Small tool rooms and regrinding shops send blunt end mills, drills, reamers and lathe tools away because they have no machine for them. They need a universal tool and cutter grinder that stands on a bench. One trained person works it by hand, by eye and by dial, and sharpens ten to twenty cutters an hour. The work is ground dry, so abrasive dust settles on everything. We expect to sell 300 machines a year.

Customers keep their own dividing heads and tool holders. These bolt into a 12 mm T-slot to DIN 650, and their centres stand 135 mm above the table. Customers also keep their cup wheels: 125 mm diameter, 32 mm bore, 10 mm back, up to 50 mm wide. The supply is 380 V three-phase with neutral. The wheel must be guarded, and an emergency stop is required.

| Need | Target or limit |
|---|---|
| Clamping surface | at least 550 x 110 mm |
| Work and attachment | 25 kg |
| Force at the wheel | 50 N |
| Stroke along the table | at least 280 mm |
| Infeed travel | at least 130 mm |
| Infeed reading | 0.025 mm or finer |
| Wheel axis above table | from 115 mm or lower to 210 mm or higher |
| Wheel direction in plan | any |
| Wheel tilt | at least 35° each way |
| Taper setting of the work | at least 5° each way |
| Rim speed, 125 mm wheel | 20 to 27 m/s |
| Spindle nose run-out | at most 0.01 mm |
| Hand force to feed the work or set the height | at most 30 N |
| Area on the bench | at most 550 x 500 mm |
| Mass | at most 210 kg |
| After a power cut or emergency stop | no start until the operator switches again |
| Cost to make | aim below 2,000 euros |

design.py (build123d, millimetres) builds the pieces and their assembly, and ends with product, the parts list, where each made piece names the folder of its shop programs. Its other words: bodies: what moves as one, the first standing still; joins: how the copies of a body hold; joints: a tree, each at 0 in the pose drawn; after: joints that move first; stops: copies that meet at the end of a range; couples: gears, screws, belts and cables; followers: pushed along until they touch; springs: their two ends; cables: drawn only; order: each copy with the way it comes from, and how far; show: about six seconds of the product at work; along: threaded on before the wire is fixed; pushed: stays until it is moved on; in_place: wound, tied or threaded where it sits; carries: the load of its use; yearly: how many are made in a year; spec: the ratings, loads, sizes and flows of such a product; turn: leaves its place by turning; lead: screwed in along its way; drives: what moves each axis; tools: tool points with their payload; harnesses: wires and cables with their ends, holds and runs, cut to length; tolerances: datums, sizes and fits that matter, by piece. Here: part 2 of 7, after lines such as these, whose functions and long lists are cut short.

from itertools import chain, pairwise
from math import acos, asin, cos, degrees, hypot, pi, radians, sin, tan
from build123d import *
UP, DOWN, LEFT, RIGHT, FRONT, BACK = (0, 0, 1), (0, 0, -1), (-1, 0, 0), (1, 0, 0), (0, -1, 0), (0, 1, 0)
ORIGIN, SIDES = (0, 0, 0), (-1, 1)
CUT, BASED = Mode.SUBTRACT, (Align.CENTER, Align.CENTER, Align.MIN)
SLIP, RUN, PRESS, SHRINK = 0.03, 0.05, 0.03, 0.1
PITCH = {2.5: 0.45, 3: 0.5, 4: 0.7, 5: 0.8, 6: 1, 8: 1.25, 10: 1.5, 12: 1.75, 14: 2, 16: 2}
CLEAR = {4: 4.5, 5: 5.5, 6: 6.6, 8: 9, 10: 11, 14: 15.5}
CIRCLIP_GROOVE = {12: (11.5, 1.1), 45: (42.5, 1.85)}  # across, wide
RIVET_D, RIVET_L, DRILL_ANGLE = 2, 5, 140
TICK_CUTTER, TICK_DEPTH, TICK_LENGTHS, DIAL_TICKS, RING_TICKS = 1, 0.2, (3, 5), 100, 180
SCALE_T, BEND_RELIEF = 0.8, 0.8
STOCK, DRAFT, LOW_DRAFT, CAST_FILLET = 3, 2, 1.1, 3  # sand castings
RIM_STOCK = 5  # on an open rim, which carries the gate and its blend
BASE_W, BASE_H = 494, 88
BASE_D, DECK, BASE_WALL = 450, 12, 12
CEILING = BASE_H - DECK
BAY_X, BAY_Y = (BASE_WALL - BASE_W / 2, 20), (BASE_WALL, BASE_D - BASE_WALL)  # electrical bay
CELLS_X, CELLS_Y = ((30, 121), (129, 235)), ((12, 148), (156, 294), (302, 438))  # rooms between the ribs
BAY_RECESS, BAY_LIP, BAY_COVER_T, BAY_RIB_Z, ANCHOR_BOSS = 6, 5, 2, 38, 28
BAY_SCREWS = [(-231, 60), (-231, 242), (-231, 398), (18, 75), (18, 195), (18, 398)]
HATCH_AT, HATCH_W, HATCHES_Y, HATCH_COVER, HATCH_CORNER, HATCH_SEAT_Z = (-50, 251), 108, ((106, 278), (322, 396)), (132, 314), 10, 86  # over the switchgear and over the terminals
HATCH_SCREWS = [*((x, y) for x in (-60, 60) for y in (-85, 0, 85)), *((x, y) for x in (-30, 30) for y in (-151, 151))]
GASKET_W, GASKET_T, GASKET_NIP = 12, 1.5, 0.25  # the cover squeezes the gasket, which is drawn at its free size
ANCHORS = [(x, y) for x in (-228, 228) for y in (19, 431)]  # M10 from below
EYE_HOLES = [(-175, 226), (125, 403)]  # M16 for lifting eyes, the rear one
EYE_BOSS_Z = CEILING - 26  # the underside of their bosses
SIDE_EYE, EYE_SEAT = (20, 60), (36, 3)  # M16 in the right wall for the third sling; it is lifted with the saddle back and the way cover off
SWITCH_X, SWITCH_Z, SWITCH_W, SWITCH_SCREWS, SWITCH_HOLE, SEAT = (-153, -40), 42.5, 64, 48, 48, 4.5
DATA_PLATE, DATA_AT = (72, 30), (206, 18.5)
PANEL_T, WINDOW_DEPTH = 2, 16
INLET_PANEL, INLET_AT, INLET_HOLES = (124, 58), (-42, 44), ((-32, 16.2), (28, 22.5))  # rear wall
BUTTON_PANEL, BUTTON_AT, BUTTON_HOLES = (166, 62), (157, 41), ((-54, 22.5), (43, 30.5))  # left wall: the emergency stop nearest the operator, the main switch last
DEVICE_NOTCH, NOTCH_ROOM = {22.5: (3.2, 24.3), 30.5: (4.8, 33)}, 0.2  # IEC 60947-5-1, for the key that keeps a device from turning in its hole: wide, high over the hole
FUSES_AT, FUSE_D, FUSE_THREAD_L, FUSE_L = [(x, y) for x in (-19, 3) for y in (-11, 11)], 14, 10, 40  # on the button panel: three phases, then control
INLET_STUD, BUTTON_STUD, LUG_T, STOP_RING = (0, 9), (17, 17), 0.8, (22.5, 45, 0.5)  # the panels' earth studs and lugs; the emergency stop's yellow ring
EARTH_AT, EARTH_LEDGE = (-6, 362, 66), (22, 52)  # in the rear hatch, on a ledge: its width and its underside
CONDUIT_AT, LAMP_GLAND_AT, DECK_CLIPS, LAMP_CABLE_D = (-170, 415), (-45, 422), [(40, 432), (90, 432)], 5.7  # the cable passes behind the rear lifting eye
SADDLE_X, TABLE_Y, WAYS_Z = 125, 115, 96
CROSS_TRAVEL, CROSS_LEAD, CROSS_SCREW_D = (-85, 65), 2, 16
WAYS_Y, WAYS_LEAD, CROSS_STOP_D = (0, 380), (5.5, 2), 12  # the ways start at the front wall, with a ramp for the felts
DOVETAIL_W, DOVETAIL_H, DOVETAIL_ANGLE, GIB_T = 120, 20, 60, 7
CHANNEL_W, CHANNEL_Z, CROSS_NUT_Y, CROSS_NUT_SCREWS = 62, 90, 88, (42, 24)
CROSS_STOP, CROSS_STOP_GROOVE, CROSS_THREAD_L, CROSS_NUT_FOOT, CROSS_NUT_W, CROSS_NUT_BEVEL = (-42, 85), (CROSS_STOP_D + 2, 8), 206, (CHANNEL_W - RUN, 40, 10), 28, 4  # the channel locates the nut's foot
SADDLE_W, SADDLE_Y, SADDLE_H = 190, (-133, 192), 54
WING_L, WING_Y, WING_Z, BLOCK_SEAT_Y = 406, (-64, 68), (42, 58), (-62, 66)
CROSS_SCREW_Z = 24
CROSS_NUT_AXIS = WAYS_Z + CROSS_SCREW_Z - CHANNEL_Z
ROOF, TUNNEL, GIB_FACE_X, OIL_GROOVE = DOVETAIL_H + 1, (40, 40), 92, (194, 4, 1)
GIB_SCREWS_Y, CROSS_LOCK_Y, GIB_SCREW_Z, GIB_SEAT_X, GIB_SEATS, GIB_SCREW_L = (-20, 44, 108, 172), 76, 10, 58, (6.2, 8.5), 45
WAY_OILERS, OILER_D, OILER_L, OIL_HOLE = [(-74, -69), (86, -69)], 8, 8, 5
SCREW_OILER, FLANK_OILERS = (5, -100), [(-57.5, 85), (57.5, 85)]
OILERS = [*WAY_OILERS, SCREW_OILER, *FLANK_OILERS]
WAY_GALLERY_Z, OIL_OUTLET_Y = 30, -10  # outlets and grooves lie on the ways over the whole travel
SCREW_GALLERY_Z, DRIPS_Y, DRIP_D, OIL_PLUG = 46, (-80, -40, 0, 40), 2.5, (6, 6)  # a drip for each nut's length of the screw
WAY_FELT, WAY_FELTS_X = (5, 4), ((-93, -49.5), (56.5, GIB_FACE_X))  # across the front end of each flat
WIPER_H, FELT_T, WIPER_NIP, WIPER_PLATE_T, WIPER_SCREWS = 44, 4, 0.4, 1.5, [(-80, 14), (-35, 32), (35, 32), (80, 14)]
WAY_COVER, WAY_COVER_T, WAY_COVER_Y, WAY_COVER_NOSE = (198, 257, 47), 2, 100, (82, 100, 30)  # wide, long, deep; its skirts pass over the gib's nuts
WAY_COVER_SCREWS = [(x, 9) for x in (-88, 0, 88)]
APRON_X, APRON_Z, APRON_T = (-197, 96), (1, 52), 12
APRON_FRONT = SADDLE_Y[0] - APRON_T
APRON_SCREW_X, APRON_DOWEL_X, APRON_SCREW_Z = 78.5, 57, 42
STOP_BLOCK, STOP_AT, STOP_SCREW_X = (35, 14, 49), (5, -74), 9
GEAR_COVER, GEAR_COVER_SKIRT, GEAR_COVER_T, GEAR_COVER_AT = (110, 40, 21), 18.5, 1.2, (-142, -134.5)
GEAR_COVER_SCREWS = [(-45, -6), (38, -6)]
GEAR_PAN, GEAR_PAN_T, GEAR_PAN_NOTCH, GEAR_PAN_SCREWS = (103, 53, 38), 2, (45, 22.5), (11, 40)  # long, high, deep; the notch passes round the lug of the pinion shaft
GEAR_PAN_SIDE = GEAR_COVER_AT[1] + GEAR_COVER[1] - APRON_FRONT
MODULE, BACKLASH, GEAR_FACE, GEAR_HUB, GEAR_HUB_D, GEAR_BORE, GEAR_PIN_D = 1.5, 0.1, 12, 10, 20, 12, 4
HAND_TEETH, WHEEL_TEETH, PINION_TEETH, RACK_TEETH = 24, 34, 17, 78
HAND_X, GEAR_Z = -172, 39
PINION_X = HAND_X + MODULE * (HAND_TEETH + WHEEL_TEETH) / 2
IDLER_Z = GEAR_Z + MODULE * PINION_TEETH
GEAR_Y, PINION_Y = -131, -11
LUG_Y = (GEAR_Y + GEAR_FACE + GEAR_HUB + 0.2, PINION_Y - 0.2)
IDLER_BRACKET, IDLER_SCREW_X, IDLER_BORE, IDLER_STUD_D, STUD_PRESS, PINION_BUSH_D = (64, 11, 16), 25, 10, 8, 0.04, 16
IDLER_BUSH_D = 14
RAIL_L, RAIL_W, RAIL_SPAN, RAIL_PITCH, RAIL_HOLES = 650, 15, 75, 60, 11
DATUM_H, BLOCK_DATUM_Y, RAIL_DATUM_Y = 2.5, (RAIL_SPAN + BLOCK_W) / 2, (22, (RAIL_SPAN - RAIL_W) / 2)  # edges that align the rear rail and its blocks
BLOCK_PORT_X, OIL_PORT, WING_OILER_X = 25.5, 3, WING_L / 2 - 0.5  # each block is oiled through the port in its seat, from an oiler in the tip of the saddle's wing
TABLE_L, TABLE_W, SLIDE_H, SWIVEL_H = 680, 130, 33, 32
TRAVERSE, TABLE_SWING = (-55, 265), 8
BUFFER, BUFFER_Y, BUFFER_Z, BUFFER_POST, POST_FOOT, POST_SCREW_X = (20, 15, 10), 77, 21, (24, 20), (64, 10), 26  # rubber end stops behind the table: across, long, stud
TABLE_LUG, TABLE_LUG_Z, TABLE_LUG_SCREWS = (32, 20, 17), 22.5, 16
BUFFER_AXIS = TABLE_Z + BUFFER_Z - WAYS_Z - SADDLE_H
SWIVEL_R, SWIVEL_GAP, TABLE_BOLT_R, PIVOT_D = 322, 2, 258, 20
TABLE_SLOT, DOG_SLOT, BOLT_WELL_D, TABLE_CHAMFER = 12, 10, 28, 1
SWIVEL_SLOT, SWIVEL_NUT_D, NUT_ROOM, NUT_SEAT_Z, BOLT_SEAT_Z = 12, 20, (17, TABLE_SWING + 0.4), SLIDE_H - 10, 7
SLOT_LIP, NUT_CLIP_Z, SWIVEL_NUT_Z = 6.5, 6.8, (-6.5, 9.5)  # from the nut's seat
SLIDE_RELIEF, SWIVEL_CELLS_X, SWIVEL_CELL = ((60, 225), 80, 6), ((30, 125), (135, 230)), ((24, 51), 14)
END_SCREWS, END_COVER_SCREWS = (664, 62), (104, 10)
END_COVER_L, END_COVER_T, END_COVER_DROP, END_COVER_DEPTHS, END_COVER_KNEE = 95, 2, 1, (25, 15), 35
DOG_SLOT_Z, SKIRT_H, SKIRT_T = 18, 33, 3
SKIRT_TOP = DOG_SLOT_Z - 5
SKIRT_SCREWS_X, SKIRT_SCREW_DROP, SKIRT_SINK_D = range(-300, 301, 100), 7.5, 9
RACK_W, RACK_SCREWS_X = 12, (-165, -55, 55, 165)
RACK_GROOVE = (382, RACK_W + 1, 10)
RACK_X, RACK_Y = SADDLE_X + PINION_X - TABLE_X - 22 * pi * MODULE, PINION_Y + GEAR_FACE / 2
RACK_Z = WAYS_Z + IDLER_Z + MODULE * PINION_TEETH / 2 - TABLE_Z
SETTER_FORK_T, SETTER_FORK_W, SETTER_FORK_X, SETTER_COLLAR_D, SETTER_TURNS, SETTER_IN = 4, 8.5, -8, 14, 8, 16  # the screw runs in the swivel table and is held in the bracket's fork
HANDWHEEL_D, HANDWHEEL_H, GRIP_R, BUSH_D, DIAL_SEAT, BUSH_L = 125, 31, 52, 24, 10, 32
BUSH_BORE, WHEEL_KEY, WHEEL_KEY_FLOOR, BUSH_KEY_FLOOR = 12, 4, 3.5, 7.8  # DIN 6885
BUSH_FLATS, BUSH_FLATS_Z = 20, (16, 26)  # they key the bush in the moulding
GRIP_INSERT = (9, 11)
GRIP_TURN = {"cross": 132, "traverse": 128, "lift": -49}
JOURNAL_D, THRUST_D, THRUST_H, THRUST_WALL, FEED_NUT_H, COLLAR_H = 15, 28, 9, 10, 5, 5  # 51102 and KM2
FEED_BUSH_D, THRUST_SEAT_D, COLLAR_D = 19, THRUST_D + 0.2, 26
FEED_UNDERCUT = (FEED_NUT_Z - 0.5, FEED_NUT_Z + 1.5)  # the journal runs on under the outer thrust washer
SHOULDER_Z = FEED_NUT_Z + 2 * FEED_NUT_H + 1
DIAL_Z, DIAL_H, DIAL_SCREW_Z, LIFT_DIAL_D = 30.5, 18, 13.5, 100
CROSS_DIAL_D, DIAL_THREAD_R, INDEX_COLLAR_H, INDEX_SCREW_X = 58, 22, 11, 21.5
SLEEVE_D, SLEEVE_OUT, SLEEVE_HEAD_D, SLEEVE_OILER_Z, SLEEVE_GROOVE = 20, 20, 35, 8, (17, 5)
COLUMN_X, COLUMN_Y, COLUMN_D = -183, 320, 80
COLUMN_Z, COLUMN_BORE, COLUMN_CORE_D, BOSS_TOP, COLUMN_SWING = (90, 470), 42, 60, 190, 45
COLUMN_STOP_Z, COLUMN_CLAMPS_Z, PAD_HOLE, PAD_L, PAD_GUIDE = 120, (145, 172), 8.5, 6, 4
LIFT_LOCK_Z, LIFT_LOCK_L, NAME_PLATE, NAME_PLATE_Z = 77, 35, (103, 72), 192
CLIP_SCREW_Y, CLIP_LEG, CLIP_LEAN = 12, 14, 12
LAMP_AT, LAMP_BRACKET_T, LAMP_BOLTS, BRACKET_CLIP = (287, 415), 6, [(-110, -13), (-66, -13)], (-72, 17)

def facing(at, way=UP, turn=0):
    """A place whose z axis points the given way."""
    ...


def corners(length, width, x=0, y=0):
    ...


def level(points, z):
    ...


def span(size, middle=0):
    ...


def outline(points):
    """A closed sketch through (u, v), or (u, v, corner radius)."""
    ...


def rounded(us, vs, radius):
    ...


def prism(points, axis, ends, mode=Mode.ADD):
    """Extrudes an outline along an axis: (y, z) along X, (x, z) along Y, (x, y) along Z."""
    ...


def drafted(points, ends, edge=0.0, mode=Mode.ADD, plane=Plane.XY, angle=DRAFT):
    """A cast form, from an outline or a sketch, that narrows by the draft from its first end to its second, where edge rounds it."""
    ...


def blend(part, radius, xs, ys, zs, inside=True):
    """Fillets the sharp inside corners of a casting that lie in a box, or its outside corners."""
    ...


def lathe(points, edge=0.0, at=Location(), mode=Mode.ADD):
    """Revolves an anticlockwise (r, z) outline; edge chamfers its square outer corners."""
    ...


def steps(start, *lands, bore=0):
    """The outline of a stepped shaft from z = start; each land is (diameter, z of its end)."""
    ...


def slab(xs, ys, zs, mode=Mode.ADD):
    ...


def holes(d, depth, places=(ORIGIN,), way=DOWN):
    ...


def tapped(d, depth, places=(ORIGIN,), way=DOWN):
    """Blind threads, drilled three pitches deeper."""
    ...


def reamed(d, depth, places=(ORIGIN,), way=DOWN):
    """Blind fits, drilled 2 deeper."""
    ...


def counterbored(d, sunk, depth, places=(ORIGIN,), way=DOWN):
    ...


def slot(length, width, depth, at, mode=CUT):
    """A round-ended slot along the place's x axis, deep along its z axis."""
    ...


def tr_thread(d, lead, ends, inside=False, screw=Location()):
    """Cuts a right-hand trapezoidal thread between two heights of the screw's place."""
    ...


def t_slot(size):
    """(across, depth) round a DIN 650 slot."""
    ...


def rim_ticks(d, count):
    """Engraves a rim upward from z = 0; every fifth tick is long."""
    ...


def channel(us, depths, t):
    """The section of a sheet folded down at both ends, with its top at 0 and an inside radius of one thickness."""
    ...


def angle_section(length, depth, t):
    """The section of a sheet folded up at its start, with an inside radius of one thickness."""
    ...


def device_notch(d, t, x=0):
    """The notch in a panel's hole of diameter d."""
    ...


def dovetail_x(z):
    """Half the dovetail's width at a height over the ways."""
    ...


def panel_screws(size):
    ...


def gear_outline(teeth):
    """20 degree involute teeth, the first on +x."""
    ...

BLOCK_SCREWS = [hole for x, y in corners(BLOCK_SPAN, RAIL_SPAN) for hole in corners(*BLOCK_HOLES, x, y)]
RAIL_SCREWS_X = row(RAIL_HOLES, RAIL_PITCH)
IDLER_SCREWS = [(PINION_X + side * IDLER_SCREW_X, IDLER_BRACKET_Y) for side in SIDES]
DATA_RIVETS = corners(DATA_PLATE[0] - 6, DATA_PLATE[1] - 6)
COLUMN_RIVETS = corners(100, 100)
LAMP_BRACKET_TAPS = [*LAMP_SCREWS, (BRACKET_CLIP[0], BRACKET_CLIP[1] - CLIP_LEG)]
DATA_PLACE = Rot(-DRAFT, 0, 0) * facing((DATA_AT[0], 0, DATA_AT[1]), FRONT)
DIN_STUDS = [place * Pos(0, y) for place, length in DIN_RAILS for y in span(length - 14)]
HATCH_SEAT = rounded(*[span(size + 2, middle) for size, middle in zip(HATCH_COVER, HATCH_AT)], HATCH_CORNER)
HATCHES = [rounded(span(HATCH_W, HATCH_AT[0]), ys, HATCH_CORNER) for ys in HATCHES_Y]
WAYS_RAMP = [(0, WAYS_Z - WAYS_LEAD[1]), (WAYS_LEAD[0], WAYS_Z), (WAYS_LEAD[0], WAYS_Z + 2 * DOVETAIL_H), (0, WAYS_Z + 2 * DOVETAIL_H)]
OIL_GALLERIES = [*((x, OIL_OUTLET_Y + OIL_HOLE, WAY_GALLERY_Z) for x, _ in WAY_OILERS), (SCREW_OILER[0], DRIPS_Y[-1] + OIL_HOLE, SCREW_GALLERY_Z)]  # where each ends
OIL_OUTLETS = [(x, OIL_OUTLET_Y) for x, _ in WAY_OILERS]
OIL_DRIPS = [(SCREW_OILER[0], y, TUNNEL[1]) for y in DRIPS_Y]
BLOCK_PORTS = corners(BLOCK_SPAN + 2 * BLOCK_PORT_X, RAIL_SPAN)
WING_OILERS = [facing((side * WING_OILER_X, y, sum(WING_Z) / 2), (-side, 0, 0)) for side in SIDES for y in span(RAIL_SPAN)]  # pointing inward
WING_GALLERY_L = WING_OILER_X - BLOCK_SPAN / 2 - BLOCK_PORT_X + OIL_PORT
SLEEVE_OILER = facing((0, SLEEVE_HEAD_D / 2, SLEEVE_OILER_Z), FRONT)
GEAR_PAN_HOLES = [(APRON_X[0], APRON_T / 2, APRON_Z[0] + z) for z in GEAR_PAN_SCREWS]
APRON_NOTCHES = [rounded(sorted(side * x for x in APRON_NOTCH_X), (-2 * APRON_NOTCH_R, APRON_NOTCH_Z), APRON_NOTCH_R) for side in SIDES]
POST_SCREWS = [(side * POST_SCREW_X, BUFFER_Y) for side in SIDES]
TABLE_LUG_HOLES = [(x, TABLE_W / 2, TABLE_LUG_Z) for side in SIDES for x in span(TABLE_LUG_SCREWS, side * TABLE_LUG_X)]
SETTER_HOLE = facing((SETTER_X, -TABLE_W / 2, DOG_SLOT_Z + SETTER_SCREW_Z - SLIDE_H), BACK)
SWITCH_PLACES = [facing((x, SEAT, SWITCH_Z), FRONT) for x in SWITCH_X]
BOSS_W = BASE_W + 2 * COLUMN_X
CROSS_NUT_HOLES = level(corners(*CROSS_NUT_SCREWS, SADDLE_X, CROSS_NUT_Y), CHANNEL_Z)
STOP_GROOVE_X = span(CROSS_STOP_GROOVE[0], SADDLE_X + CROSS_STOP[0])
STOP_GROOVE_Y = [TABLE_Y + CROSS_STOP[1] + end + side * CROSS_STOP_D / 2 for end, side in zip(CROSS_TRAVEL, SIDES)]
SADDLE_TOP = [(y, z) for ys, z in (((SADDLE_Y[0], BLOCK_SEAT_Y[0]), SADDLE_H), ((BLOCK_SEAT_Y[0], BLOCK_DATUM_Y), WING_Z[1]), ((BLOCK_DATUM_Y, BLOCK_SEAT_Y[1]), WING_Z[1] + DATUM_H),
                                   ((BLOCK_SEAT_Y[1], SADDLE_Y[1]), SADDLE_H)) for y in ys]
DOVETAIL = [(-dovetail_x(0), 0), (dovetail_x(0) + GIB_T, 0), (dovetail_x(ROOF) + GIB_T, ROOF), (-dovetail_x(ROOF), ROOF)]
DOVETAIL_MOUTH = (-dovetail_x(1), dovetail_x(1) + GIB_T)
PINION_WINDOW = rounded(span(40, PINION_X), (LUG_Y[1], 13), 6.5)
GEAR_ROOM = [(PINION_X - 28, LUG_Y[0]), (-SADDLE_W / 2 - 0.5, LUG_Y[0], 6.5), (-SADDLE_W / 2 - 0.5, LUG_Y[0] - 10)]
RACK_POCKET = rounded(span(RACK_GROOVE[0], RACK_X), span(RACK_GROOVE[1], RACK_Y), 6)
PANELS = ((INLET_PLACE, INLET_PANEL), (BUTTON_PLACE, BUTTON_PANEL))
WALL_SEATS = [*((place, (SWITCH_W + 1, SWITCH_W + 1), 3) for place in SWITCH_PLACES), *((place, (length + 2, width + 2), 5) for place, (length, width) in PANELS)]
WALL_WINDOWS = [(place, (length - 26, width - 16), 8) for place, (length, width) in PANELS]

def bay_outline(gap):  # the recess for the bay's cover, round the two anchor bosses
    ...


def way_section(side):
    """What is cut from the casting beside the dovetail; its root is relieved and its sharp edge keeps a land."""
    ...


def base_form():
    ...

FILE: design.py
def base_casting():
    (left, divide), (front, rear), right = BAY_X, BAY_Y, CELLS_X[1][1]
    (x0, y0), (x1, y1) = [(x + side * (ANCHOR_BOSS / 2 + 1), y + side * (ANCHOR_BOSS / 2 + 1)) for (x, y), side in ((ANCHORS[0], 1), (ANCHORS[3], -1))]
    boss_x, boss_y = COLUMN_X + BOSS_W / 2 - 4, span(BOSS_W - 8, COLUMN_Y)
    with BuildPart() as casting:
        add(base_form())
        holes(COLUMN_CORE_D, BOSS_TOP, [(COLUMN_X, COLUMN_Y, BOSS_TOP + STOCK)])

        # Rooms open downward, round the anchor bosses; the electrical bay wraps round the column's boss, and a rib across it ties the boss to the ways
        front_bay = [(boss_x, boss_y[0]), (left, boss_y[0]), (left, y0), (x0, y0), (x0, front), (divide, front)]
        rear_bay = [(divide, rear), (x0, rear), (x0, y1), (left, y1), (left, boss_y[1]), (boss_x, boss_y[1])]
        bays = [[*front_bay, (divide, CELLS_Y[1][1]), (boss_x, CELLS_Y[1][1])], [*rear_bay, (boss_x, CELLS_Y[2][0]), (divide, CELLS_Y[2][0])]]
        drafted([(x, y, 8) for x, y in (*front_bay, *rear_bay)], (-RIM_STOCK, BAY_RIB_Z), 4, CUT)
        rib, near, far = CELLS_X[1][0], CELLS_Y[0][1], CELLS_Y[2][0]
        corner_cells = [[(rib, front), (x1, front), (x1, y0), (right, y0), (right, near), (rib, near)], [(rib, far), (right, far), (right, y1), (x1, y1), (x1, rear), (rib, rear)]]
        rooms = [*([(x, y, 8) for x, y in room] for room in (*bays, *corner_cells)), *(rounded(CELLS_X[0], ys, 10) for ys in CELLS_Y), rounded(CELLS_X[1], CELLS_Y[1], 10)]
        for room in [*rooms, rounded(span(100, COLUMN_X), span(100, COLUMN_Y), 20)]:
            drafted(room, (-RIM_STOCK, CEILING), 4, CUT)
        with Locations(*level(BAY_SCREWS, BAY_RECESS - STOCK)):
            Cone(8, 11, CEILING - 2, align=BASED)
        for at in EYE_HOLES:
            lathe([(0, EYE_BOSS_Z), (16, EYE_BOSS_Z, CAST_FILLET), (18, CEILING, CAST_FILLET), (22, CEILING), (22, CEILING + 1), (0, CEILING + 1)], at=Pos(*at))
        drafted(rounded((EARTH_AT[0] - EARTH_LEDGE[0] / 2, divide + 6), span(EARTH_LEDGE[0], EARTH_AT[1]), 5), (CEILING + 1, EARTH_LEDGE[1]), CAST_FILLET)
        for xs, ys in ((span(40, left), BAY_Y), ((EARTH_AT[0] - EARTH_LEDGE[0], divide + 18), BAY_Y), (span(60, EYE_HOLES[1][0]), CELLS_Y[2])):
            blend(casting.part, 2, xs, ys, (0, CEILING + 1))
    return casting.part


def make_base():
    top = WAYS_Z + DOVETAIL_H
    with BuildPart() as base:
        add(base_casting())
        slab(span(BASE_W + 2), (-1, BASE_D + 1), (0, BOSS_TOP), Mode.INTERSECT)

        # Underside: the bay's cover and the anchors
        prism(bay_outline(0), "Z", (0, BAY_RECESS), CUT)
        tapped(4, 9, level(BAY_SCREWS, BAY_RECESS), UP)
        tapped(10, 20, level(ANCHORS, 0), UP)
        tapped(16, 24, level(EYE_HOLES, BASE_H))
        holes(*EYE_SEAT, [(BASE_W / 2, *SIDE_EYE)], LEFT)
        tapped(16, 24, [(BASE_W / 2 - EYE_SEAT[1], *SIDE_EYE)], LEFT)

        # Two hatches in the deck under one cover, and the earth point
        prism(HATCH_SEAT, "Z", (HATCH_SEAT_Z, BASE_H), CUT)
        for hatch in HATCHES:
            prism(hatch, "Z", (EARTH_AT[2], BASE_H), CUT)
        holes(4, DECK, [(HATCH_AT[0] + x, HATCH_AT[1] + y, HATCH_SEAT_Z) for x, y in HATCH_SCREWS])
        holes(4, EARTH_AT[2] - EARTH_LEDGE[1], [EARTH_AT])

        # Cross ways, with a channel for the screw and a groove for the stop
        slab(span(SADDLE_W, SADDLE_X), WAYS_Y, (top, top + STOCK), CUT)
        for side in SIDES:
            prism(way_section(side), "Y", WAYS_Y, CUT)
        prism(WAYS_RAMP, "X", span(SADDLE_W + 2 * STOCK, SADDLE_X), CUT)
        slab(span(CHANNEL_W, SADDLE_X), (0, BASE_D), (CHANNEL_Z, top), CUT)
        holes(6, CHANNEL_Z - CEILING, CROSS_NUT_HOLES)
        prism(rounded(STOP_GROOVE_X, STOP_GROOVE_Y, 4), "Z", (top - CROSS_STOP_GROOVE[1], top), CUT)

        # Column seat
        holes(COLUMN_D, BOSS_TOP - COLUMN_Z[0], [(COLUMN_X, COLUMN_Y, BOSS_TOP)])
        holes(PAD_HOLE, BOSS_W / 2, [(COLUMN_X, COLUMN_Y, z) for z in COLUMN_CLAMPS_Z], BACK)
        holes(10, BOSS_W / 2, [(COLUMN_X, COLUMN_Y, COLUMN_STOP_Z), *[(COLUMN_X, COLUMN_Y + COLUMN_D / 2 + PAD_GUIDE, z) for z in COLUMN_CLAMPS_Z]], BACK)
        holes(RIVET_D, RIVET_L, [(COLUMN_X + x, COLUMN_Y + y, BOSS_TOP) for x, y in COLUMN_RIVETS])

        # Milled seats for switches and panels
        for openings, depth in ((WALL_SEATS, SEAT), (WALL_WINDOWS, -WINDOW_DEPTH)):
            for place, (length, width), radius in openings:
                extrude(place * outline(rounded(span(length), span(width), radius)), depth, mode=CUT)
        holes(SWITCH_HOLE, WINDOW_DEPTH, [place * facing(ORIGIN, DOWN) for place in SWITCH_PLACES])
        holes(4, 16, [place * facing(at, DOWN) for place in SWITCH_PLACES for at in level(corners(SWITCH_SCREWS, SWITCH_SCREWS), 0)])
        holes(4, 16, [place * facing(at, DOWN) for place, size in PANELS for at in level(panel_screws(size), 0)])
        holes(RIVET_D, RIVET_L + 1, [DATA_PLACE * facing(at, DOWN) for at in level(DATA_RIVETS, 0.5)])
        holes(16, DECK, [(*CONDUIT_AT, BASE_H)])
        holes(12, DECK, [(*LAMP_GLAND_AT, BASE_H)])
        holes(4, DECK + 4, [(x, y - CLIP_LEG, BASE_H) for x, y in DECK_CLIPS])
        holes(8, DECK + 4, [(LAMP_AT[0] + x, LAMP_AT[1] + y, BASE_H) for x, y in LAMP_BOLTS])
    return base.part


def make_bay_cover():  # the bay's floor, which carries the switchgear
    with BuildPart() as cover:
        prism(bay_outline(1), "Z", (0, BAY_COVER_T))
        holes(CLEAR[4], BAY_COVER_T, level(BAY_SCREWS, 0), UP)
        holes(4, BAY_COVER_T, [place * Pos(0, 0, -BAY_RECESS) for place in DIN_STUDS])
    return cover.part


def flat_plate(size, t, radius, fixings=(), fixing_d=0, openings=(), others=()):
    with BuildPart() as plate:
        with BuildSketch():
            RectangleRounded(*size, radius)
            for at, d in [*((at, fixing_d) for at in fixings), *(((x, 0), d) for x, d in openings), *others]:
                with Locations(at):
                    Circle(d / 2, mode=CUT)
        extrude(amount=t)
    return plate.part


def make_hatch_cover():
    return flat_plate(HATCH_COVER, PANEL_T, HATCH_CORNER, HATCH_SCREWS, CLEAR[4])


def make_hatch_gasket():
    with BuildPart() as gasket:
        add(flat_plate(HATCH_COVER, GASKET_T, HATCH_CORNER, HATCH_SCREWS, CLEAR[4]))
        prism(rounded(*[span(size - 2 * GASKET_W) for size in HATCH_COVER], HATCH_CORNER), "Z", (0, GASKET_T), CUT)
    return gasket.part


def wall_panel(size, openings, others):
    with BuildPart() as panel:
        add(flat_plate(size, PANEL_T, 5, panel_screws(size), CLEAR[4], openings, others))
        for x, d in openings:
            if d in DEVICE_NOTCH:
                device_notch(d, PANEL_T, x)
    return panel.part


def make_inlet_panel():
    return wall_panel(INLET_PANEL, INLET_HOLES, [(INLET_STUD, 4)])


def make_button_panel():
    return wall_panel(BUTTON_PANEL, BUTTON_HOLES, [(BUTTON_STUD, 4), *((at, FUSE_D + 0.4) for at in FUSES_AT)])


def make_data_plate():
    return flat_plate(DATA_PLATE, SCALE_T, 1, DATA_RIVETS, RIVET_D + 0.2)


def make_name_plate():
    return flat_plate(NAME_PLATE, SCALE_T, 5)


def make_lamp_bracket():
    with BuildPart() as bracket:
        prism(rounded((LAMP_BOLTS[0][0] - 14, 28), span(54), 8), "Z", (0, LAMP_BRACKET_T))
        holes(CLEAR[8], LAMP_BRACKET_T, level(LAMP_BOLTS, 0), UP)
        holes(4, LAMP_BRACKET_T, level(LAMP_BRACKET_TAPS, 0), UP)
    return bracket.part


# Saddle and cross feed

def saddle_casting():  # parted at the wings' underside
    (left, right), (front, rear), parting = span(SADDLE_W), (SADDLE_Y[0] - STOCK - 1, SADDLE_Y[1] + STOCK + 1), WING_Z[0]
    lug_x, lug_y, (near, far), tip = PINION_X - 24, LUG_Y[0] - STOCK, WING_Y, WING_L / 2
    cross = [(left, front), (right, front), (right, near), (tip, near), (tip, far), (right, far), (right, rear), (left, rear), (left, far), (-tip, far), (-tip, near),
             (lug_x, near), (lug_x, lug_y), (left, lug_y)]
    half = [(TUNNEL[0] / 2 - 0.5, TUNNEL[1], CAST_FILLET), (TUNNEL[0] / 2, ROOF - STOCK), (dovetail_x(0) - STOCK - 1, ROOF - STOCK, CAST_FILLET), (dovetail_x(0) - STOCK, -STOCK)]
    body, wings, top = rounded((left, right), (front, rear), 4), rounded((-tip, tip), WING_Y, 4), WING_Z[1] + DATUM_H + 2
    with BuildPart() as drag:
        drafted(body, (parting, -STOCK))
        drafted(rounded((lug_x, left + 12), (lug_y, LUG_Y[1] + STOCK), 4), (parting, GEAR_Z - 14), CAST_FILLET)  # lug for the pinion shaft
        blend(drag.part, 2, (lug_x, 0), SADDLE_Y, (0, parting - 4))
    with BuildPart() as under_wings:
        add(drag.part)
        slab(span(WING_L), span(WING_L), (parting, top))
        blend(under_wings.part, 2, span(WING_L - 2), span(WING_L - 2), span(1, parting))
        drafted(wings, (parting, parting - 4), mode=Mode.INTERSECT)
    with BuildPart() as casting:
        drafted([(x, y, 4) for x, y in cross], (parting, top))
        for y, end, side in zip(WING_Y, (front, rear), SIDES):
            prism([(y + 4 * side, top), (y + 5 * side, SADDLE_H + STOCK, 2), (end, SADDLE_H + STOCK), (end, top)], "X", span(WING_L), CUT)
        add([drag.part, under_wings.part])
        prism([*half, *[(-x, *rest) for x, *rest in reversed(half)]], "Y", (front, rear), CUT)  # room for dovetail and screw
    return casting.part


def make_saddle():
    with BuildPart() as saddle:
        add(saddle_casting())
        prism([*SADDLE_TOP, (SADDLE_Y[1], 0), (SADDLE_Y[0], 0)], "X", span(WING_L + 2), Mode.INTERSECT)

        # Dovetail with room for the gib, and a milled face for the gib's nuts
        prism(DOVETAIL, "Y", SADDLE_Y, CUT)
        slab(DOVETAIL_MOUTH, SADDLE_Y, (0, ROOF), CUT)
        slab((GIB_FACE_X, SADDLE_W / 2), SADDLE_Y, (0, ROOF), CUT)
        holes(6, 40, [(SADDLE_W / 2, y, GIB_SCREW_Z) for y in GIB_SCREWS_Y], LEFT)
        holes(8, 40, [(SADDLE_W / 2, CROSS_LOCK_Y, GIB_SCREW_Z)], LEFT)
        holes(CROSS_STOP_D, SADDLE_H - ROOF, [(*CROSS_STOP, SADDLE_H)])
        holes(OILER_D, OILER_L, level(OILERS, SADDLE_H))

        # Plugged galleries lead the oil to a groove along each flat and to drips along the screw; the rear oilers feed the dovetail's flanks
        for x, end, z in OIL_GALLERIES:
            holes(OIL_HOLE, end - SADDLE_Y[0], [(x, SADDLE_Y[0], z)], BACK)
            holes(OIL_PLUG[0], OIL_PLUG[1] + 3, [(x, SADDLE_Y[0], z)], BACK)
        holes(OIL_HOLE, SADDLE_H - WAY_GALLERY_Z, level(WAY_OILERS, SADDLE_H))
        holes(OIL_HOLE, SADDLE_H - ROOF, level(FLANK_OILERS, SADDLE_H))
        holes(OIL_HOLE, WAY_GALLERY_Z, level(OIL_OUTLETS, 0), UP)
        holes(DRIP_D, SCREW_GALLERY_Z - TUNNEL[1], OIL_DRIPS, UP)
        for x, y in OIL_OUTLETS:
            slot(*OIL_GROOVE, facing((x, y + (OIL_GROOVE[0] - OIL_GROOVE[1]) / 2, 0), UP, 90))
        slab(span(SADDLE_W), (SADDLE_Y[0], SADDLE_Y[0] + WAY_FELT[0]), (0, WAY_FELT[1] - WIPER_NIP), CUT)  # for the front felts

        # Pinion shaft, the faces for its gears, the idler's bracket and the rail blocks
        prism(PINION_WINDOW, "Z", (0, WING_Z[1]), CUT)
        prism([*GEAR_ROOM, (GEAR_ROOM[0][0], GEAR_ROOM[-1][1])], "Z", (0, WING_Z[1]), CUT)
        holes(PINION_BUSH_D, LUG_Y[1] - LUG_Y[0], [(PINION_X, LUG_Y[0], GEAR_Z)], BACK)
        holes(5, WING_Z[1] - WING_Z[0], level(IDLER_SCREWS, WING_Z[1]))
        counterbored(5, WING_Z[0] + 5, WING_Z[1], level(BLOCK_SCREWS, 0), UP)

        # Oil ways from the wings' tips to the rail blocks
        holes(OILER_D, OILER_L + 1, [place * Pos(0, 0, -1) for place in WING_OILERS])
        holes(OIL_HOLE, WING_GALLERY_L, WING_OILERS)
        holes(OIL_PORT, (WING_Z[1] - WING_Z[0]) / 2, level(BLOCK_PORTS, WING_Z[1]))

        tapped(8, 19, [(side * APRON_SCREW_X, SADDLE_Y[0], APRON_SCREW_Z) for side in SIDES], BACK)
        reamed(6, 14, [(side * APRON_DOWEL_X, SADDLE_Y[0], APRON_SCREW_Z) for side in SIDES], BACK)
        holes(6, 17, [(STOP_AT[0] + side * STOP_SCREW_X, STOP_AT[1], SADDLE_H) for side in SIDES])
        holes(6, 12, level(POST_SCREWS, SADDLE_H))
        holes(6 - PITCH[6], SADDLE_H - ROOF, level(POST_SCREWS, SADDLE_H))  # drilled through, they hold the casting while its wings are milled
        tapped(4, 9, [(x, SADDLE_Y[1], z) for x, z in WIPER_SCREWS], FRONT)
        tapped(5, 9.5, [(x, WAY_COVER_Y + y, SADDLE_H) for x, y in WAY_COVER_SCREWS])
    return saddle.part


def make_gib():
    low, high, t = 0.5, DOVETAIL_H + 0.5, GIB_T - 0.4
    with BuildPart() as gib:
        prism([(dovetail_x(low), low), (dovetail_x(low) + t, low), (dovetail_x(high) + t, high), (dovetail_x(high), high)], "Y", (GIB_SCREWS_Y[0] - 40, SADDLE_Y[1]))
        holes(GIB_SEATS[0], 10, [(GIB_SEAT_X, y, GIB_SCREW_Z) for y in GIB_SCREWS_Y], RIGHT)
        holes(GIB_SEATS[1], 10, [(GIB_SEAT_X, CROSS_LOCK_Y, GIB_SCREW_Z)], RIGHT)
    return gib.part


def wiper_outline(gap):  # follows the ways at the saddle's rear end
    half = [(GIB_FACE_X, WIPER_H, 3), (GIB_FACE_X, gap), *[(dovetail_x(z) + gap, z) for z in (gap, DOVETAIL_H + gap)]]
    return half + [(-x, *rest) for x, *rest in reversed(half)]


def wiper(t, gap):
    with BuildPart() as strip:
        prism(wiper_outline(gap), "Z", (-t, 0))
        holes(CLEAR[4], t, level(WIPER_SCREWS, 0))
    return strip.part


def make_way_wiper():  # the ways squeeze its lip, which is drawn at its free size
    return wiper(FELT_T, -WIPER_NIP)


def make_wiper_plate():
    return wiper(WIPER_PLATE_T, 1.5)


def make_way_felt(xs):
    with BuildPart() as felt:
        slab(xs, (0, WAY_FELT[0]), (0, WAY_FELT[1]))
    return felt.part


def make_way_cover():  # rides on the saddle and keeps the grit off the ways behind it
    (width, length, depth), t, (ramp, knee, shallow) = WAY_COVER, WAY_COVER_T, WAY_COVER_NOSE
    side_view = [(0, -2 * t - BEND_RELIEF), (0, -shallow), (ramp, -shallow), (knee, -depth), (length, -depth), (length, -2 * t - BEND_RELIEF)]
    with BuildPart() as cover:
        prism(channel(span(width), (shallow, shallow), t), "Y", (0, length - 2 * t))
        prism([(0, -t), *channel((0, length), (depth, depth), t)[3:-1], (0, 0)], "X", span(width - 4 * t))
        for side in SIDES:
            prism(side_view, "X", span(t, side * (width - t) / 2))
        holes(CLEAR[5], t, level(WAY_COVER_SCREWS, 0))
    return cover.part


def apron_blank():
    with BuildPart() as blank:
        slab(APRON_X, (0, APRON_T), APRON_Z)
        chamfer(blank.edges().filter_by(Axis.Y), 1)
    return blank.part


def make_apron():
    with BuildPart() as apron:
        add(apron_blank())
        for notch in APRON_NOTCHES:
            prism(notch, "Y", (0, APRON_T), CUT)
        counterbored(8, 8, APRON_T, [(side * APRON_SCREW_X, 0, APRON_SCREW_Z) for side in SIDES], BACK)
        holes(6, APRON_T, [(side * APRON_DOWEL_X, 0, APRON_SCREW_Z) for side in SIDES], BACK)
        holes(FEED_BUSH_D, APRON_T, [(0, 0, CROSS_SCREW_Z)], BACK)
        holes(THRUST_SEAT_D, APRON_T, [(0, THRUST_WALL, CROSS_SCREW_Z)], BACK)
        holes(4, APRON_T, [(side * INDEX_SCREW_X, 0, CROSS_SCREW_Z) for side in SIDES], BACK)
        holes(SLEEVE_D, APRON_T, [(HAND_X, 0, GEAR_Z)], BACK)
        tapped(4, 9, [(GEAR_COVER_AT[0] + x, GEAR_COVER_AT[1] + y - APRON_FRONT, APRON_Z[1]) for x, y in GEAR_COVER_SCREWS])
        tapped(4, 9, GEAR_PAN_HOLES, RIGHT)
    return apron.part


def wheel_end(shoulder):
    """The lands that carry a handwheel: a keyed 12 seat, a relief and M10."""
    return (BUSH_BORE - SLIP, shoulder + BUSH_L - 1), (7.8, shoulder + BUSH_L + 2), (10, shoulder + BUSH_L + 12)


def wheel_keyway(shoulder):
    slot(20, WHEEL_KEY, 3, Plane((WHEEL_KEY_FLOOR, 0, shoulder + BUSH_L / 2), x_dir=UP, z_dir=RIGHT).location)  # DIN 6885, 4 x 4


def feed_screw_blank(d, lead, length):
    tip, relief = -COLLAR_H - length, d - lead - 1
    lands = steps(tip + lead / 2 + 0.5, (d, -COLLAR_H - 3 * lead), (relief, -COLLAR_H), (COLLAR_D, 0), (JOURNAL_D - SLIP, FEED_UNDERCUT[0]),
                  (13.4, FEED_UNDERCUT[1]), (JOURNAL_D, SHOULDER_Z), *wheel_end(SHOULDER_Z))
    with BuildPart() as blank:
        lathe([(0, tip), (relief / 2, tip), *lands[1:]], 0.5)
    return blank.part


def feed_screw(d, lead, length):
    with BuildPart() as screw:
        add(feed_screw_blank(d, lead, length))
        wheel_keyway(SHOULDER_Z)
        tr_thread(d, lead, (-COLLAR_H - length, -COLLAR_H - 3 * lead))
    return screw.part


def make_cross_screw():  # Tr16x2: a clockwise turn feeds toward the column
    return feed_screw(CROSS_SCREW_D, CROSS_LEAD, CROSS_THREAD_L)


def nut_bore(d, lead, ends):
    """The core of a trapezoidal nut, countersunk past the thread at both ends."""
    core, bevel = (d - lead) / 2, lead / 2 + 0.5
    return [(0, ends[0]), (core + bevel, ends[0]), (core, ends[0] + bevel), (core, ends[1] - bevel), (core + bevel, ends[1]), (0, ends[1])]


def cross_nut_blank():
    width, length, foot = CROSS_NUT_FOOT
    with BuildPart() as blank:
        slab(span(width), span(length), (0, foot))
        slab(span(CROSS_NUT_W), span(length), (0, CROSS_NUT_AXIS + 13))
        chamfer(blank.edges().filter_by(Axis.Y).group_by(Axis.Z)[-1], CROSS_NUT_BEVEL)
        lathe(nut_bore(CROSS_SCREW_D, CROSS_LEAD, span(length)), at=facing((0, 0, CROSS_NUT_AXIS), BACK), mode=CUT)
        holes(CLEAR[6], foot, level(corners(*CROSS_NUT_SCREWS), 0), UP)
    return blank.part


def make_cross_nut():  # Tr16x2
    screw = CROSS_NUT.inverse() * FEEDS[0]
    with BuildPart() as nut:
        add(cross_nut_blank())
        tr_thread(CROSS_SCREW_D, CROSS_LEAD, span(CROSS_NUT_FOOT[1], screw.position.Y), True, screw)
    return nut.part


def make_index_collar():
    with BuildPart() as collar:
        lathe(steps(0, (CROSS_DIAL_D, INDEX_COLLAR_H), bore=THRUST_SEAT_D), 0.3)
        counterbored(4, 4.5, INDEX_COLLAR_H, [(side * INDEX_SCREW_X, 0, 0) for side in SIDES], UP)
        rim_ticks(CROSS_DIAL_D, 1)
    return collar.part


def dial(d):
    with BuildPart() as ring:
        lathe([(16, 0), (d / 2, 0), (d / 2, DIAL_H), (BUSH_D / 2, DIAL_H), (BUSH_D / 2, 9), (16, 9)], 0.5)
        holes(5, d / 2, [(0, 0, DIAL_SCREW_Z)], LEFT)
        holes(6, d / 2, [(-DIAL_THREAD_R, 0, DIAL_SCREW_Z)], LEFT)
        rim_ticks(d, DIAL_TICKS)
    return ring.part


def make_cross_dial():
    return dial(CROSS_DIAL_D)


def make_lift_dial():
    return dial(LIFT_DIAL_D)


def make_handwheel():
    r, top = HANDWHEEL_D / 2, HANDWHEEL_H
    with BuildPart() as wheel:
        lathe([(BUSH_D / 2, 0), (22, 0), (22.5, 6, 3), (42, 17, 6), (r, 17, 2), (r - 0.3, top, 3), (47, top, 2), (43, 21, 3), (37, 19),
               (23, 19), (22, BUSH_L - DIAL_SEAT - 0.5, 1), (BUSH_D / 2, BUSH_L - DIAL_SEAT - 0.5)])
        with Locations((GRIP_R - 1, 0, 18)):
            Cone(10.5, 9.5, top - 18, align=BASED)
        holes(*GRIP_INSERT, [(GRIP_R, 0, top)])
        for side in SIDES:
            slab(span(BUSH_D), (side * BUSH_FLATS / 2, side * (BUSH_D / 2 + 1)), [z - DIAL_SEAT for z in BUSH_FLATS_Z])
    return wheel.part


def make_handwheel_bush():
    with BuildPart() as bush:
        lathe(steps(0, (BUSH_D - RUN, DIAL_SEAT), (BUSH_D, BUSH_L), bore=BUSH_BORE), 0.3)
        slab((0, BUSH_KEY_FLOOR), span(WHEEL_KEY), (0, BUSH_L), CUT)  # DIN 6885, 4 x 4
        for side in SIDES:
            slab(span(BUSH_D), (side * BUSH_FLATS / 2, side * BUSH_D), BUSH_FLATS_Z, CUT)
    return bush.part


def make_handwheel_ring():
    return ring(46.5, 71, SCALE_T)


# Traverse drive

def make_traverse_sleeve():  # an oiler in its top feeds a groove round the journal
    with BuildPart() as sleeve:
        lathe(steps(APRON_FRONT - GEAR_Y + 0.2, (SLEEVE_D + PRESS, 0), (SLEEVE_HEAD_D, SLEEVE_OUT - 0.2), bore=JOURNAL_D), 0.5)
        holes(*SLEEVE_GROOVE, [(0, 0, SLEEVE_OILER_Z + SLEEVE_GROOVE[1] / 2)])
        holes(OILER_D, OILER_L, [SLEEVE_OILER])
        holes(OIL_PORT, SLEEVE_HEAD_D / 2, [SLEEVE_OILER])
    return sleeve.part


HAND_JOURNAL = GEAR_Y - APRON_FRONT + SLEEVE_OUT
GEAR_PIN_Z = GEAR_FACE + GEAR_HUB / 2


def make_traverse_shaft():
    with BuildPart() as shaft:
        lathe(steps(-GEAR_FACE - GEAR_HUB, (GEAR_BORE - SLIP, 0), (JOURNAL_D - RUN, HAND_JOURNAL), *wheel_end(HAND_JOURNAL)), 0.5)
        wheel_keyway(HAND_JOURNAL)
        holes(GEAR_PIN_D, GEAR_HUB_D, [Rot(0, 0, 90 - GRIP_TURN["traverse"]) * facing((GEAR_HUB_D / 2, 0, -GEAR_PIN_Z), LEFT)])
    return shaft.part


def make_pinion_shaft():
    between = PINION_Y - GEAR_Y
    with BuildPart() as shaft:
        lathe(steps(-between - GEAR_FACE - GEAR_HUB, (GEAR_BORE - SLIP, 0)), 0.5)
        holes(GEAR_PIN_D, GEAR_HUB_D, [(GEAR_HUB_D / 2, 0, -GEAR_PIN_Z - z) for z in (0, between)], LEFT)
    return shaft.part

def gear_blank(teeth):
    with BuildPart() as blank:
        lathe(steps(-GEAR_FACE - GEAR_HUB, (GEAR_HUB_D, 0), bore=GEAR_BORE), 0.5)
        lathe(steps(-GEAR_FACE, (MODULE * (teeth + 2), 0), bore=GEAR_BORE + 2))
    return blank.part


def pinned_gear(teeth):
    with BuildPart() as gear:
        extrude(gear_outline(teeth), GEAR_FACE, dir=DOWN)
        holes(GEAR_BORE + 2, GEAR_FACE)
        lathe(steps(-GEAR_FACE - GEAR_HUB, (GEAR_HUB_D, 0), bore=GEAR_BORE), 0.5)
        holes(GEAR_PIN_D, GEAR_HUB_D, [(GEAR_HUB_D / 2, 0, -GEAR_PIN_Z)], LEFT)
    return gear.part


def make_hand_gear():
    return pinned_gear(HAND_TEETH)


def make_reduction_gear():
    return pinned_gear(WHEEL_TEETH)


def make_pinion():
    return pinned_gear(PINION_TEETH)


def make_idler_gear():
    with BuildPart() as gear:
        extrude(gear_outline(PINION_TEETH), GEAR_FACE, dir=DOWN)
        holes(IDLER_BUSH_D, GEAR_FACE)
    return gear.part


def make_idler_stud():
    with BuildPart() as stud:
        lathe(steps(-IDLER_BRACKET[1], (IDLER_STUD_D + STUD_PRESS, 0), (IDLER_BORE - RUN, GEAR_FACE + 0.4), (12.5, GEAR_FACE + 2.4)), 0.3)
    return stud.part


def make_idler_bracket():
    length, width, height = IDLER_BRACKET
    with BuildPart() as bracket:
        Box(length, width, height, align=BASED)
        holes(IDLER_STUD_D, width, [(0, -width / 2, IDLER_Z - WING_Z[1])], BACK)
        holes(CLEAR[5], height, [(side * IDLER_SCREW_X, 0, height) for side in SIDES])
    return bracket.part


def make_rack():  # its origin lies on the pitch line, in the middle gap
    pitch, slope = pi * MODULE, tan(radians(20))
    half, root = pitch / 4 - BACKLASH / 2, 1.25 * MODULE
    end, back = RACK_TEETH * pitch / 2, RACK_GROOVE[2] - RACK_Z
    tooth = [(-half - root * slope, root), (-half + MODULE * slope, -MODULE), (half - MODULE * slope, -MODULE), (half + root * slope, root)]
    with BuildPart() as rack:
        prism([(-end, root), *[((k + 0.5) * pitch - end + x, z) for k in range(RACK_TEETH) for x, z in tooth], (end, root), (end, back), (-end, back)], "Y", span(RACK_W))
        tapped(5, 8, [(x, 0, back) for x in RACK_SCREWS_X])
    return rack.part


def make_gear_cover():
    (length, width, height), t = GEAR_COVER, GEAR_COVER_T
    toe, skirt = APRON_FRONT - GEAR_COVER_AT[1], GEAR_COVER_SKIRT
    with BuildPart() as cover:
        foot = [(0, t - height, t), (toe, t - height), (toe, -height), (t, -height, 2 * t)]
        prism(foot + channel((0, width), (height, skirt), t)[2:], "X", span(length - 4 * t))
        prism(channel(span(length), (skirt, skirt), t), "Y", (2 * t, width - 2 * t))
        for side in SIDES:
            slab((side * length / 2, side * (length / 2 - t)), (0, width), (-skirt, -2 * t - BEND_RELIEF))
        holes(CLEAR[4], t, level(GEAR_COVER_SCREWS, -height), UP)
    return cover.part


def make_gear_pan():  # with apron, saddle and cover it shuts the gears in; its origin is its lower left rear corner
    (length, height, depth), t = GEAR_PAN, GEAR_PAN_T
    with BuildPart() as pan:
        prism(angle_section(length, GEAR_PAN_SIDE, t), "Y", (2 * t, height))
        prism(angle_section(height, depth, t), "X", (2 * t, length))
        slab((0, t), (0, height), (2 * t + BEND_RELIEF, GEAR_PAN_SIDE))
        slab((GEAR_PAN_NOTCH[0], length), (GEAR_PAN_NOTCH[1], height), (0, t), CUT)
        holes(CLEAR[4], t, [(0, y, GEAR_PAN_SIDE - APRON_T / 2) for y in GEAR_PAN_SCREWS], RIGHT)
    return pan.part


def make_stop_block():
    with BuildPart() as block:
        Box(*STOP_BLOCK, align=BASED)
        chamfer(block.edges().group_by(Axis.Z)[-1], 0.5)
        counterbored(6, 8, STOP_BLOCK[2], [(side * STOP_SCREW_X, 0, STOP_BLOCK[2]) for side in SIDES])
    return block.part


def make_buffer_post():
    (width, thick), (length, foot) = BUFFER_POST, POST_FOOT
    half = [(length / 2, 0), (length / 2, foot), (width / 2, foot, 6.5), (width / 2, BUFFER_AXIS + BUFFER[0] / 2 + 0.5)]
    with BuildPart() as post:
        prism([*half, *[(-x, *rest) for x, *rest in reversed(half)]], "Y", span(thick))
        holes(CLEAR[6], foot, [(side * POST_SCREW_X, 0, foot) for side in SIDES])
        holes(6, width, [(width / 2, 0, BUFFER_AXIS)], LEFT)
    return post.part


def make_table_lug():
    length, depth, height = TABLE_LUG
    with BuildPart() as lug:
        slab(span(length), (0, depth), span(height))
        chamfer(lug.edges().group_by(Axis.Y)[-1], 0.5)
        counterbored(6, 6.5, depth, [(x, depth, 0) for x in span(TABLE_LUG_SCREWS)], FRONT)
    return lug.part


# Tables

def swivel_slot(side, width, swing):
    """The outline of a slot that curves about the pivot, so many degrees each way."""
    outer, inner = [[Vector(r, i * (width / 2 + 0.05)).rotate(Axis.Z, i * swing) for i in SIDES] for r in reversed(span(width, TABLE_BOLT_R))]
    crowns = [(r / cos(radians(swing)), 0, r) for r in span(width, TABLE_BOLT_R)]
    ends = [(corner.X, corner.Y, 4.5) for corner in (outer[1], inner[1], inner[0], outer[0])]
    return [(side * x, side * y, radius) for x, y, radius in (crowns[1], *ends[:2], crowns[0], *ends[2:])]


def slide_table_casting():
    (near, far), width, depth = SLIDE_RELIEF
    with BuildPart() as casting:
        drafted(rounded(span(TABLE_L + 2 * STOCK + 2), span(TABLE_W + 2 * STOCK + 2), 4), (-DATUM_H - STOCK, SLIDE_H + STOCK))
        for xs in ((-far, -near), (near, far)):  # the swivel table bears on the middle, the ends and the rims
            drafted(rounded(xs, span(width), 12), (SLIDE_H + STOCK, SLIDE_H - depth), CAST_FILLET, CUT)
    return casting.part


def make_slide_table():
    with BuildPart() as table:
        add(slide_table_casting())
        slab(span(TABLE_L), span(TABLE_W), (0, SLIDE_H), Mode.INTERSECT)
        slab(span(TABLE_L), RAIL_DATUM_Y, (-DATUM_H, 0))
        prism([(depth - TABLE_W / 2, DOG_SLOT_Z + u) for u, depth in t_slot(DOG_SLOT)], "X", span(TABLE_L), CUT)  # DIN 650 T-slot 10
        for side, inward in ((-1, BACK), (1, FRONT)):
            seat = side * (TABLE_W / 2 - SKIRT_T)
            slab(span(TABLE_L), (seat, side * TABLE_W / 2), (0, SKIRT_TOP), CUT)
            tapped(4, 9, [(x, seat, SKIRT_TOP - SKIRT_SCREW_DROP) for x in SKIRT_SCREWS_X], inward)

            # A curved slot whose ends stop the swivel, between rooms for the nut and for its circlip
            prism(swivel_slot(side, SWIVEL_SLOT, TABLE_SWING), "Z", (0, SLIDE_H), CUT)
            for room in ((-DATUM_H, NUT_SEAT_Z), (NUT_SEAT_Z + SLOT_LIP, SLIDE_H)):
                prism(swivel_slot(side, *NUT_ROOM), "Z", room, CUT)

        tapped(6, 12, level(corners(*END_SCREWS), SLIDE_H))

        # Pivot, end stops, rails and rack
        tapped(6, 14, TABLE_LUG_HOLES, FRONT)
        holes(PIVOT_D, 14, [(0, 0, SLIDE_H)])
        tapped(4, 12, [(x, y, 0) for x in RAIL_SCREWS_X for y in span(RAIL_SPAN)], UP)
        prism(RACK_POCKET, "Z", (0, RACK_GROOVE[2]), CUT)
        counterbored(5, 9.5, SLIDE_H, [(RACK_X + x, RACK_Y, SLIDE_H) for x in RACK_SCREWS_X])
    return table.part


def swivel_table_casting():
    ys, depth = SWIVEL_CELL
    (x, y), corner = (SWIVEL_R + STOCK + 1, TABLE_W / 2 + STOCK + 1), SWIVEL_R - 2.5
    end = [(corner, -y, 4), (x, -y / 3, 40), (x, y / 3, 40), (corner, y, 4)]
    with BuildPart() as casting:
        drafted([*end, *[(-u, -v, r) for u, v, r in end]], (SWIVEL_H + STOCK, -STOCK))
        for i, j in corners(2, 2):  # cells between the ribs of the underside
            for xs in SWIVEL_CELLS_X:
                drafted(rounded(sorted(i * u for u in xs), sorted(j * v for v in ys), 8), (-STOCK, depth), CAST_FILLET, CUT)
    return casting.part


def make_swivel_table():
    bolts = [(side * TABLE_BOLT_R, 0, SWIVEL_H) for side in SIDES]
    with BuildPart() as table:
        with BuildSketch():
            Circle(SWIVEL_R)
            Rectangle(TABLE_L, TABLE_W, mode=Mode.INTERSECT)
        extrude(amount=SWIVEL_H)
        add(swivel_table_casting(), mode=Mode.INTERSECT)
        chamfer(table.edges().filter_by(Axis.X).group_by(Axis.Z)[-1], TABLE_CHAMFER)
        prism([(u, SWIVEL_H - depth) for u, depth in t_slot(TABLE_SLOT)], "X", span(2 * SWIVEL_R), CUT)  # DIN 650 T-slot 12
        holes(BOLT_WELL_D, SWIVEL_H - BOLT_SEAT_Z, bolts)  # T-bolts go in here, over the heads of the clamp bolts
        holes(CLEAR[8], SWIVEL_H, bolts)
        holes(PIVOT_D, 9, way=UP)
        for d, more in ((8, 2), (7, 5)):  # M8x1 for the setter
            holes(d, SETTER_IN + SETTER_TURNS + more, [SETTER_HOLE])
    return table.part


def make_table_pivot():
    with BuildPart() as pin:
        lathe(steps(-14, (PIVOT_D + PRESS, 0), (PIVOT_D - SLIP, 8)), 0.8)
    return pin.part


def make_swivel_nut():  # its neck follows the curved slot, two flats keep it from turning and a circlip from dropping
    (groove_d, groove_w), neck = CIRCLIP_GROOVE[SWIVEL_SLOT], SWIVEL_SLOT - 0.1
    with BuildPart() as nut:
        lathe(steps(SWIVEL_NUT_Z[0], (SWIVEL_NUT_D, 0), (neck, NUT_CLIP_Z), (groove_d, NUT_CLIP_Z + groove_w), (neck, SWIVEL_NUT_Z[1]), bore=8), 0.3)
        slab(span(NUT_ROOM[0] - 0.1), span(2 * SWIVEL_NUT_D), SWIVEL_NUT_Z, Mode.INTERSECT)
    return nut.part


def make_end_block():
    with BuildPart() as block:
        slab((-30, 0), span(TABLE_W), (0, SWIVEL_H))
        chamfer(block.edges().group_by(Axis.Z)[-1], TABLE_CHAMFER)
        holes(2 * (SWIVEL_R + SWIVEL_GAP), SWIVEL_H, [(-TABLE_L / 2, 0, SWIVEL_H)])
        counterbored(6, 7, SWIVEL_H, [((END_SCREWS[0] - TABLE_L) / 2, y, SWIVEL_H) for y in span(END_SCREWS[1])])
        tapped(5, 9.5, [(0, y, SWIVEL_H - END_COVER_DROP - END_COVER_SCREWS[1]) for y in span(END_COVER_SCREWS[0])], LEFT)
    return block.part


def make_end_cover():
    t, (root, tip) = END_COVER_T, END_COVER_DEPTHS
    side_view = [(0, -2 * t - BEND_RELIEF), (0, -root), (END_COVER_KNEE, -root), (END_COVER_L, -tip), (END_COVER_L, -2 * t - BEND_RELIEF)]
    with BuildPart() as cover:
        prism(channel(span(TABLE_W), (tip, tip), t), "X", (2 * t, END_COVER_L - 2 * t))
        prism(channel((0, END_COVER_L), (root, tip), t), "Y", span(TABLE_W - 4 * t))
        for side in SIDES:
            prism(side_view, "Y", span(t, side * (TABLE_W - t) / 2))
        holes(CLEAR[5], t, [(0, y, -END_COVER_SCREWS[1]) for y in span(END_COVER_SCREWS[0])], RIGHT)
    return cover.part
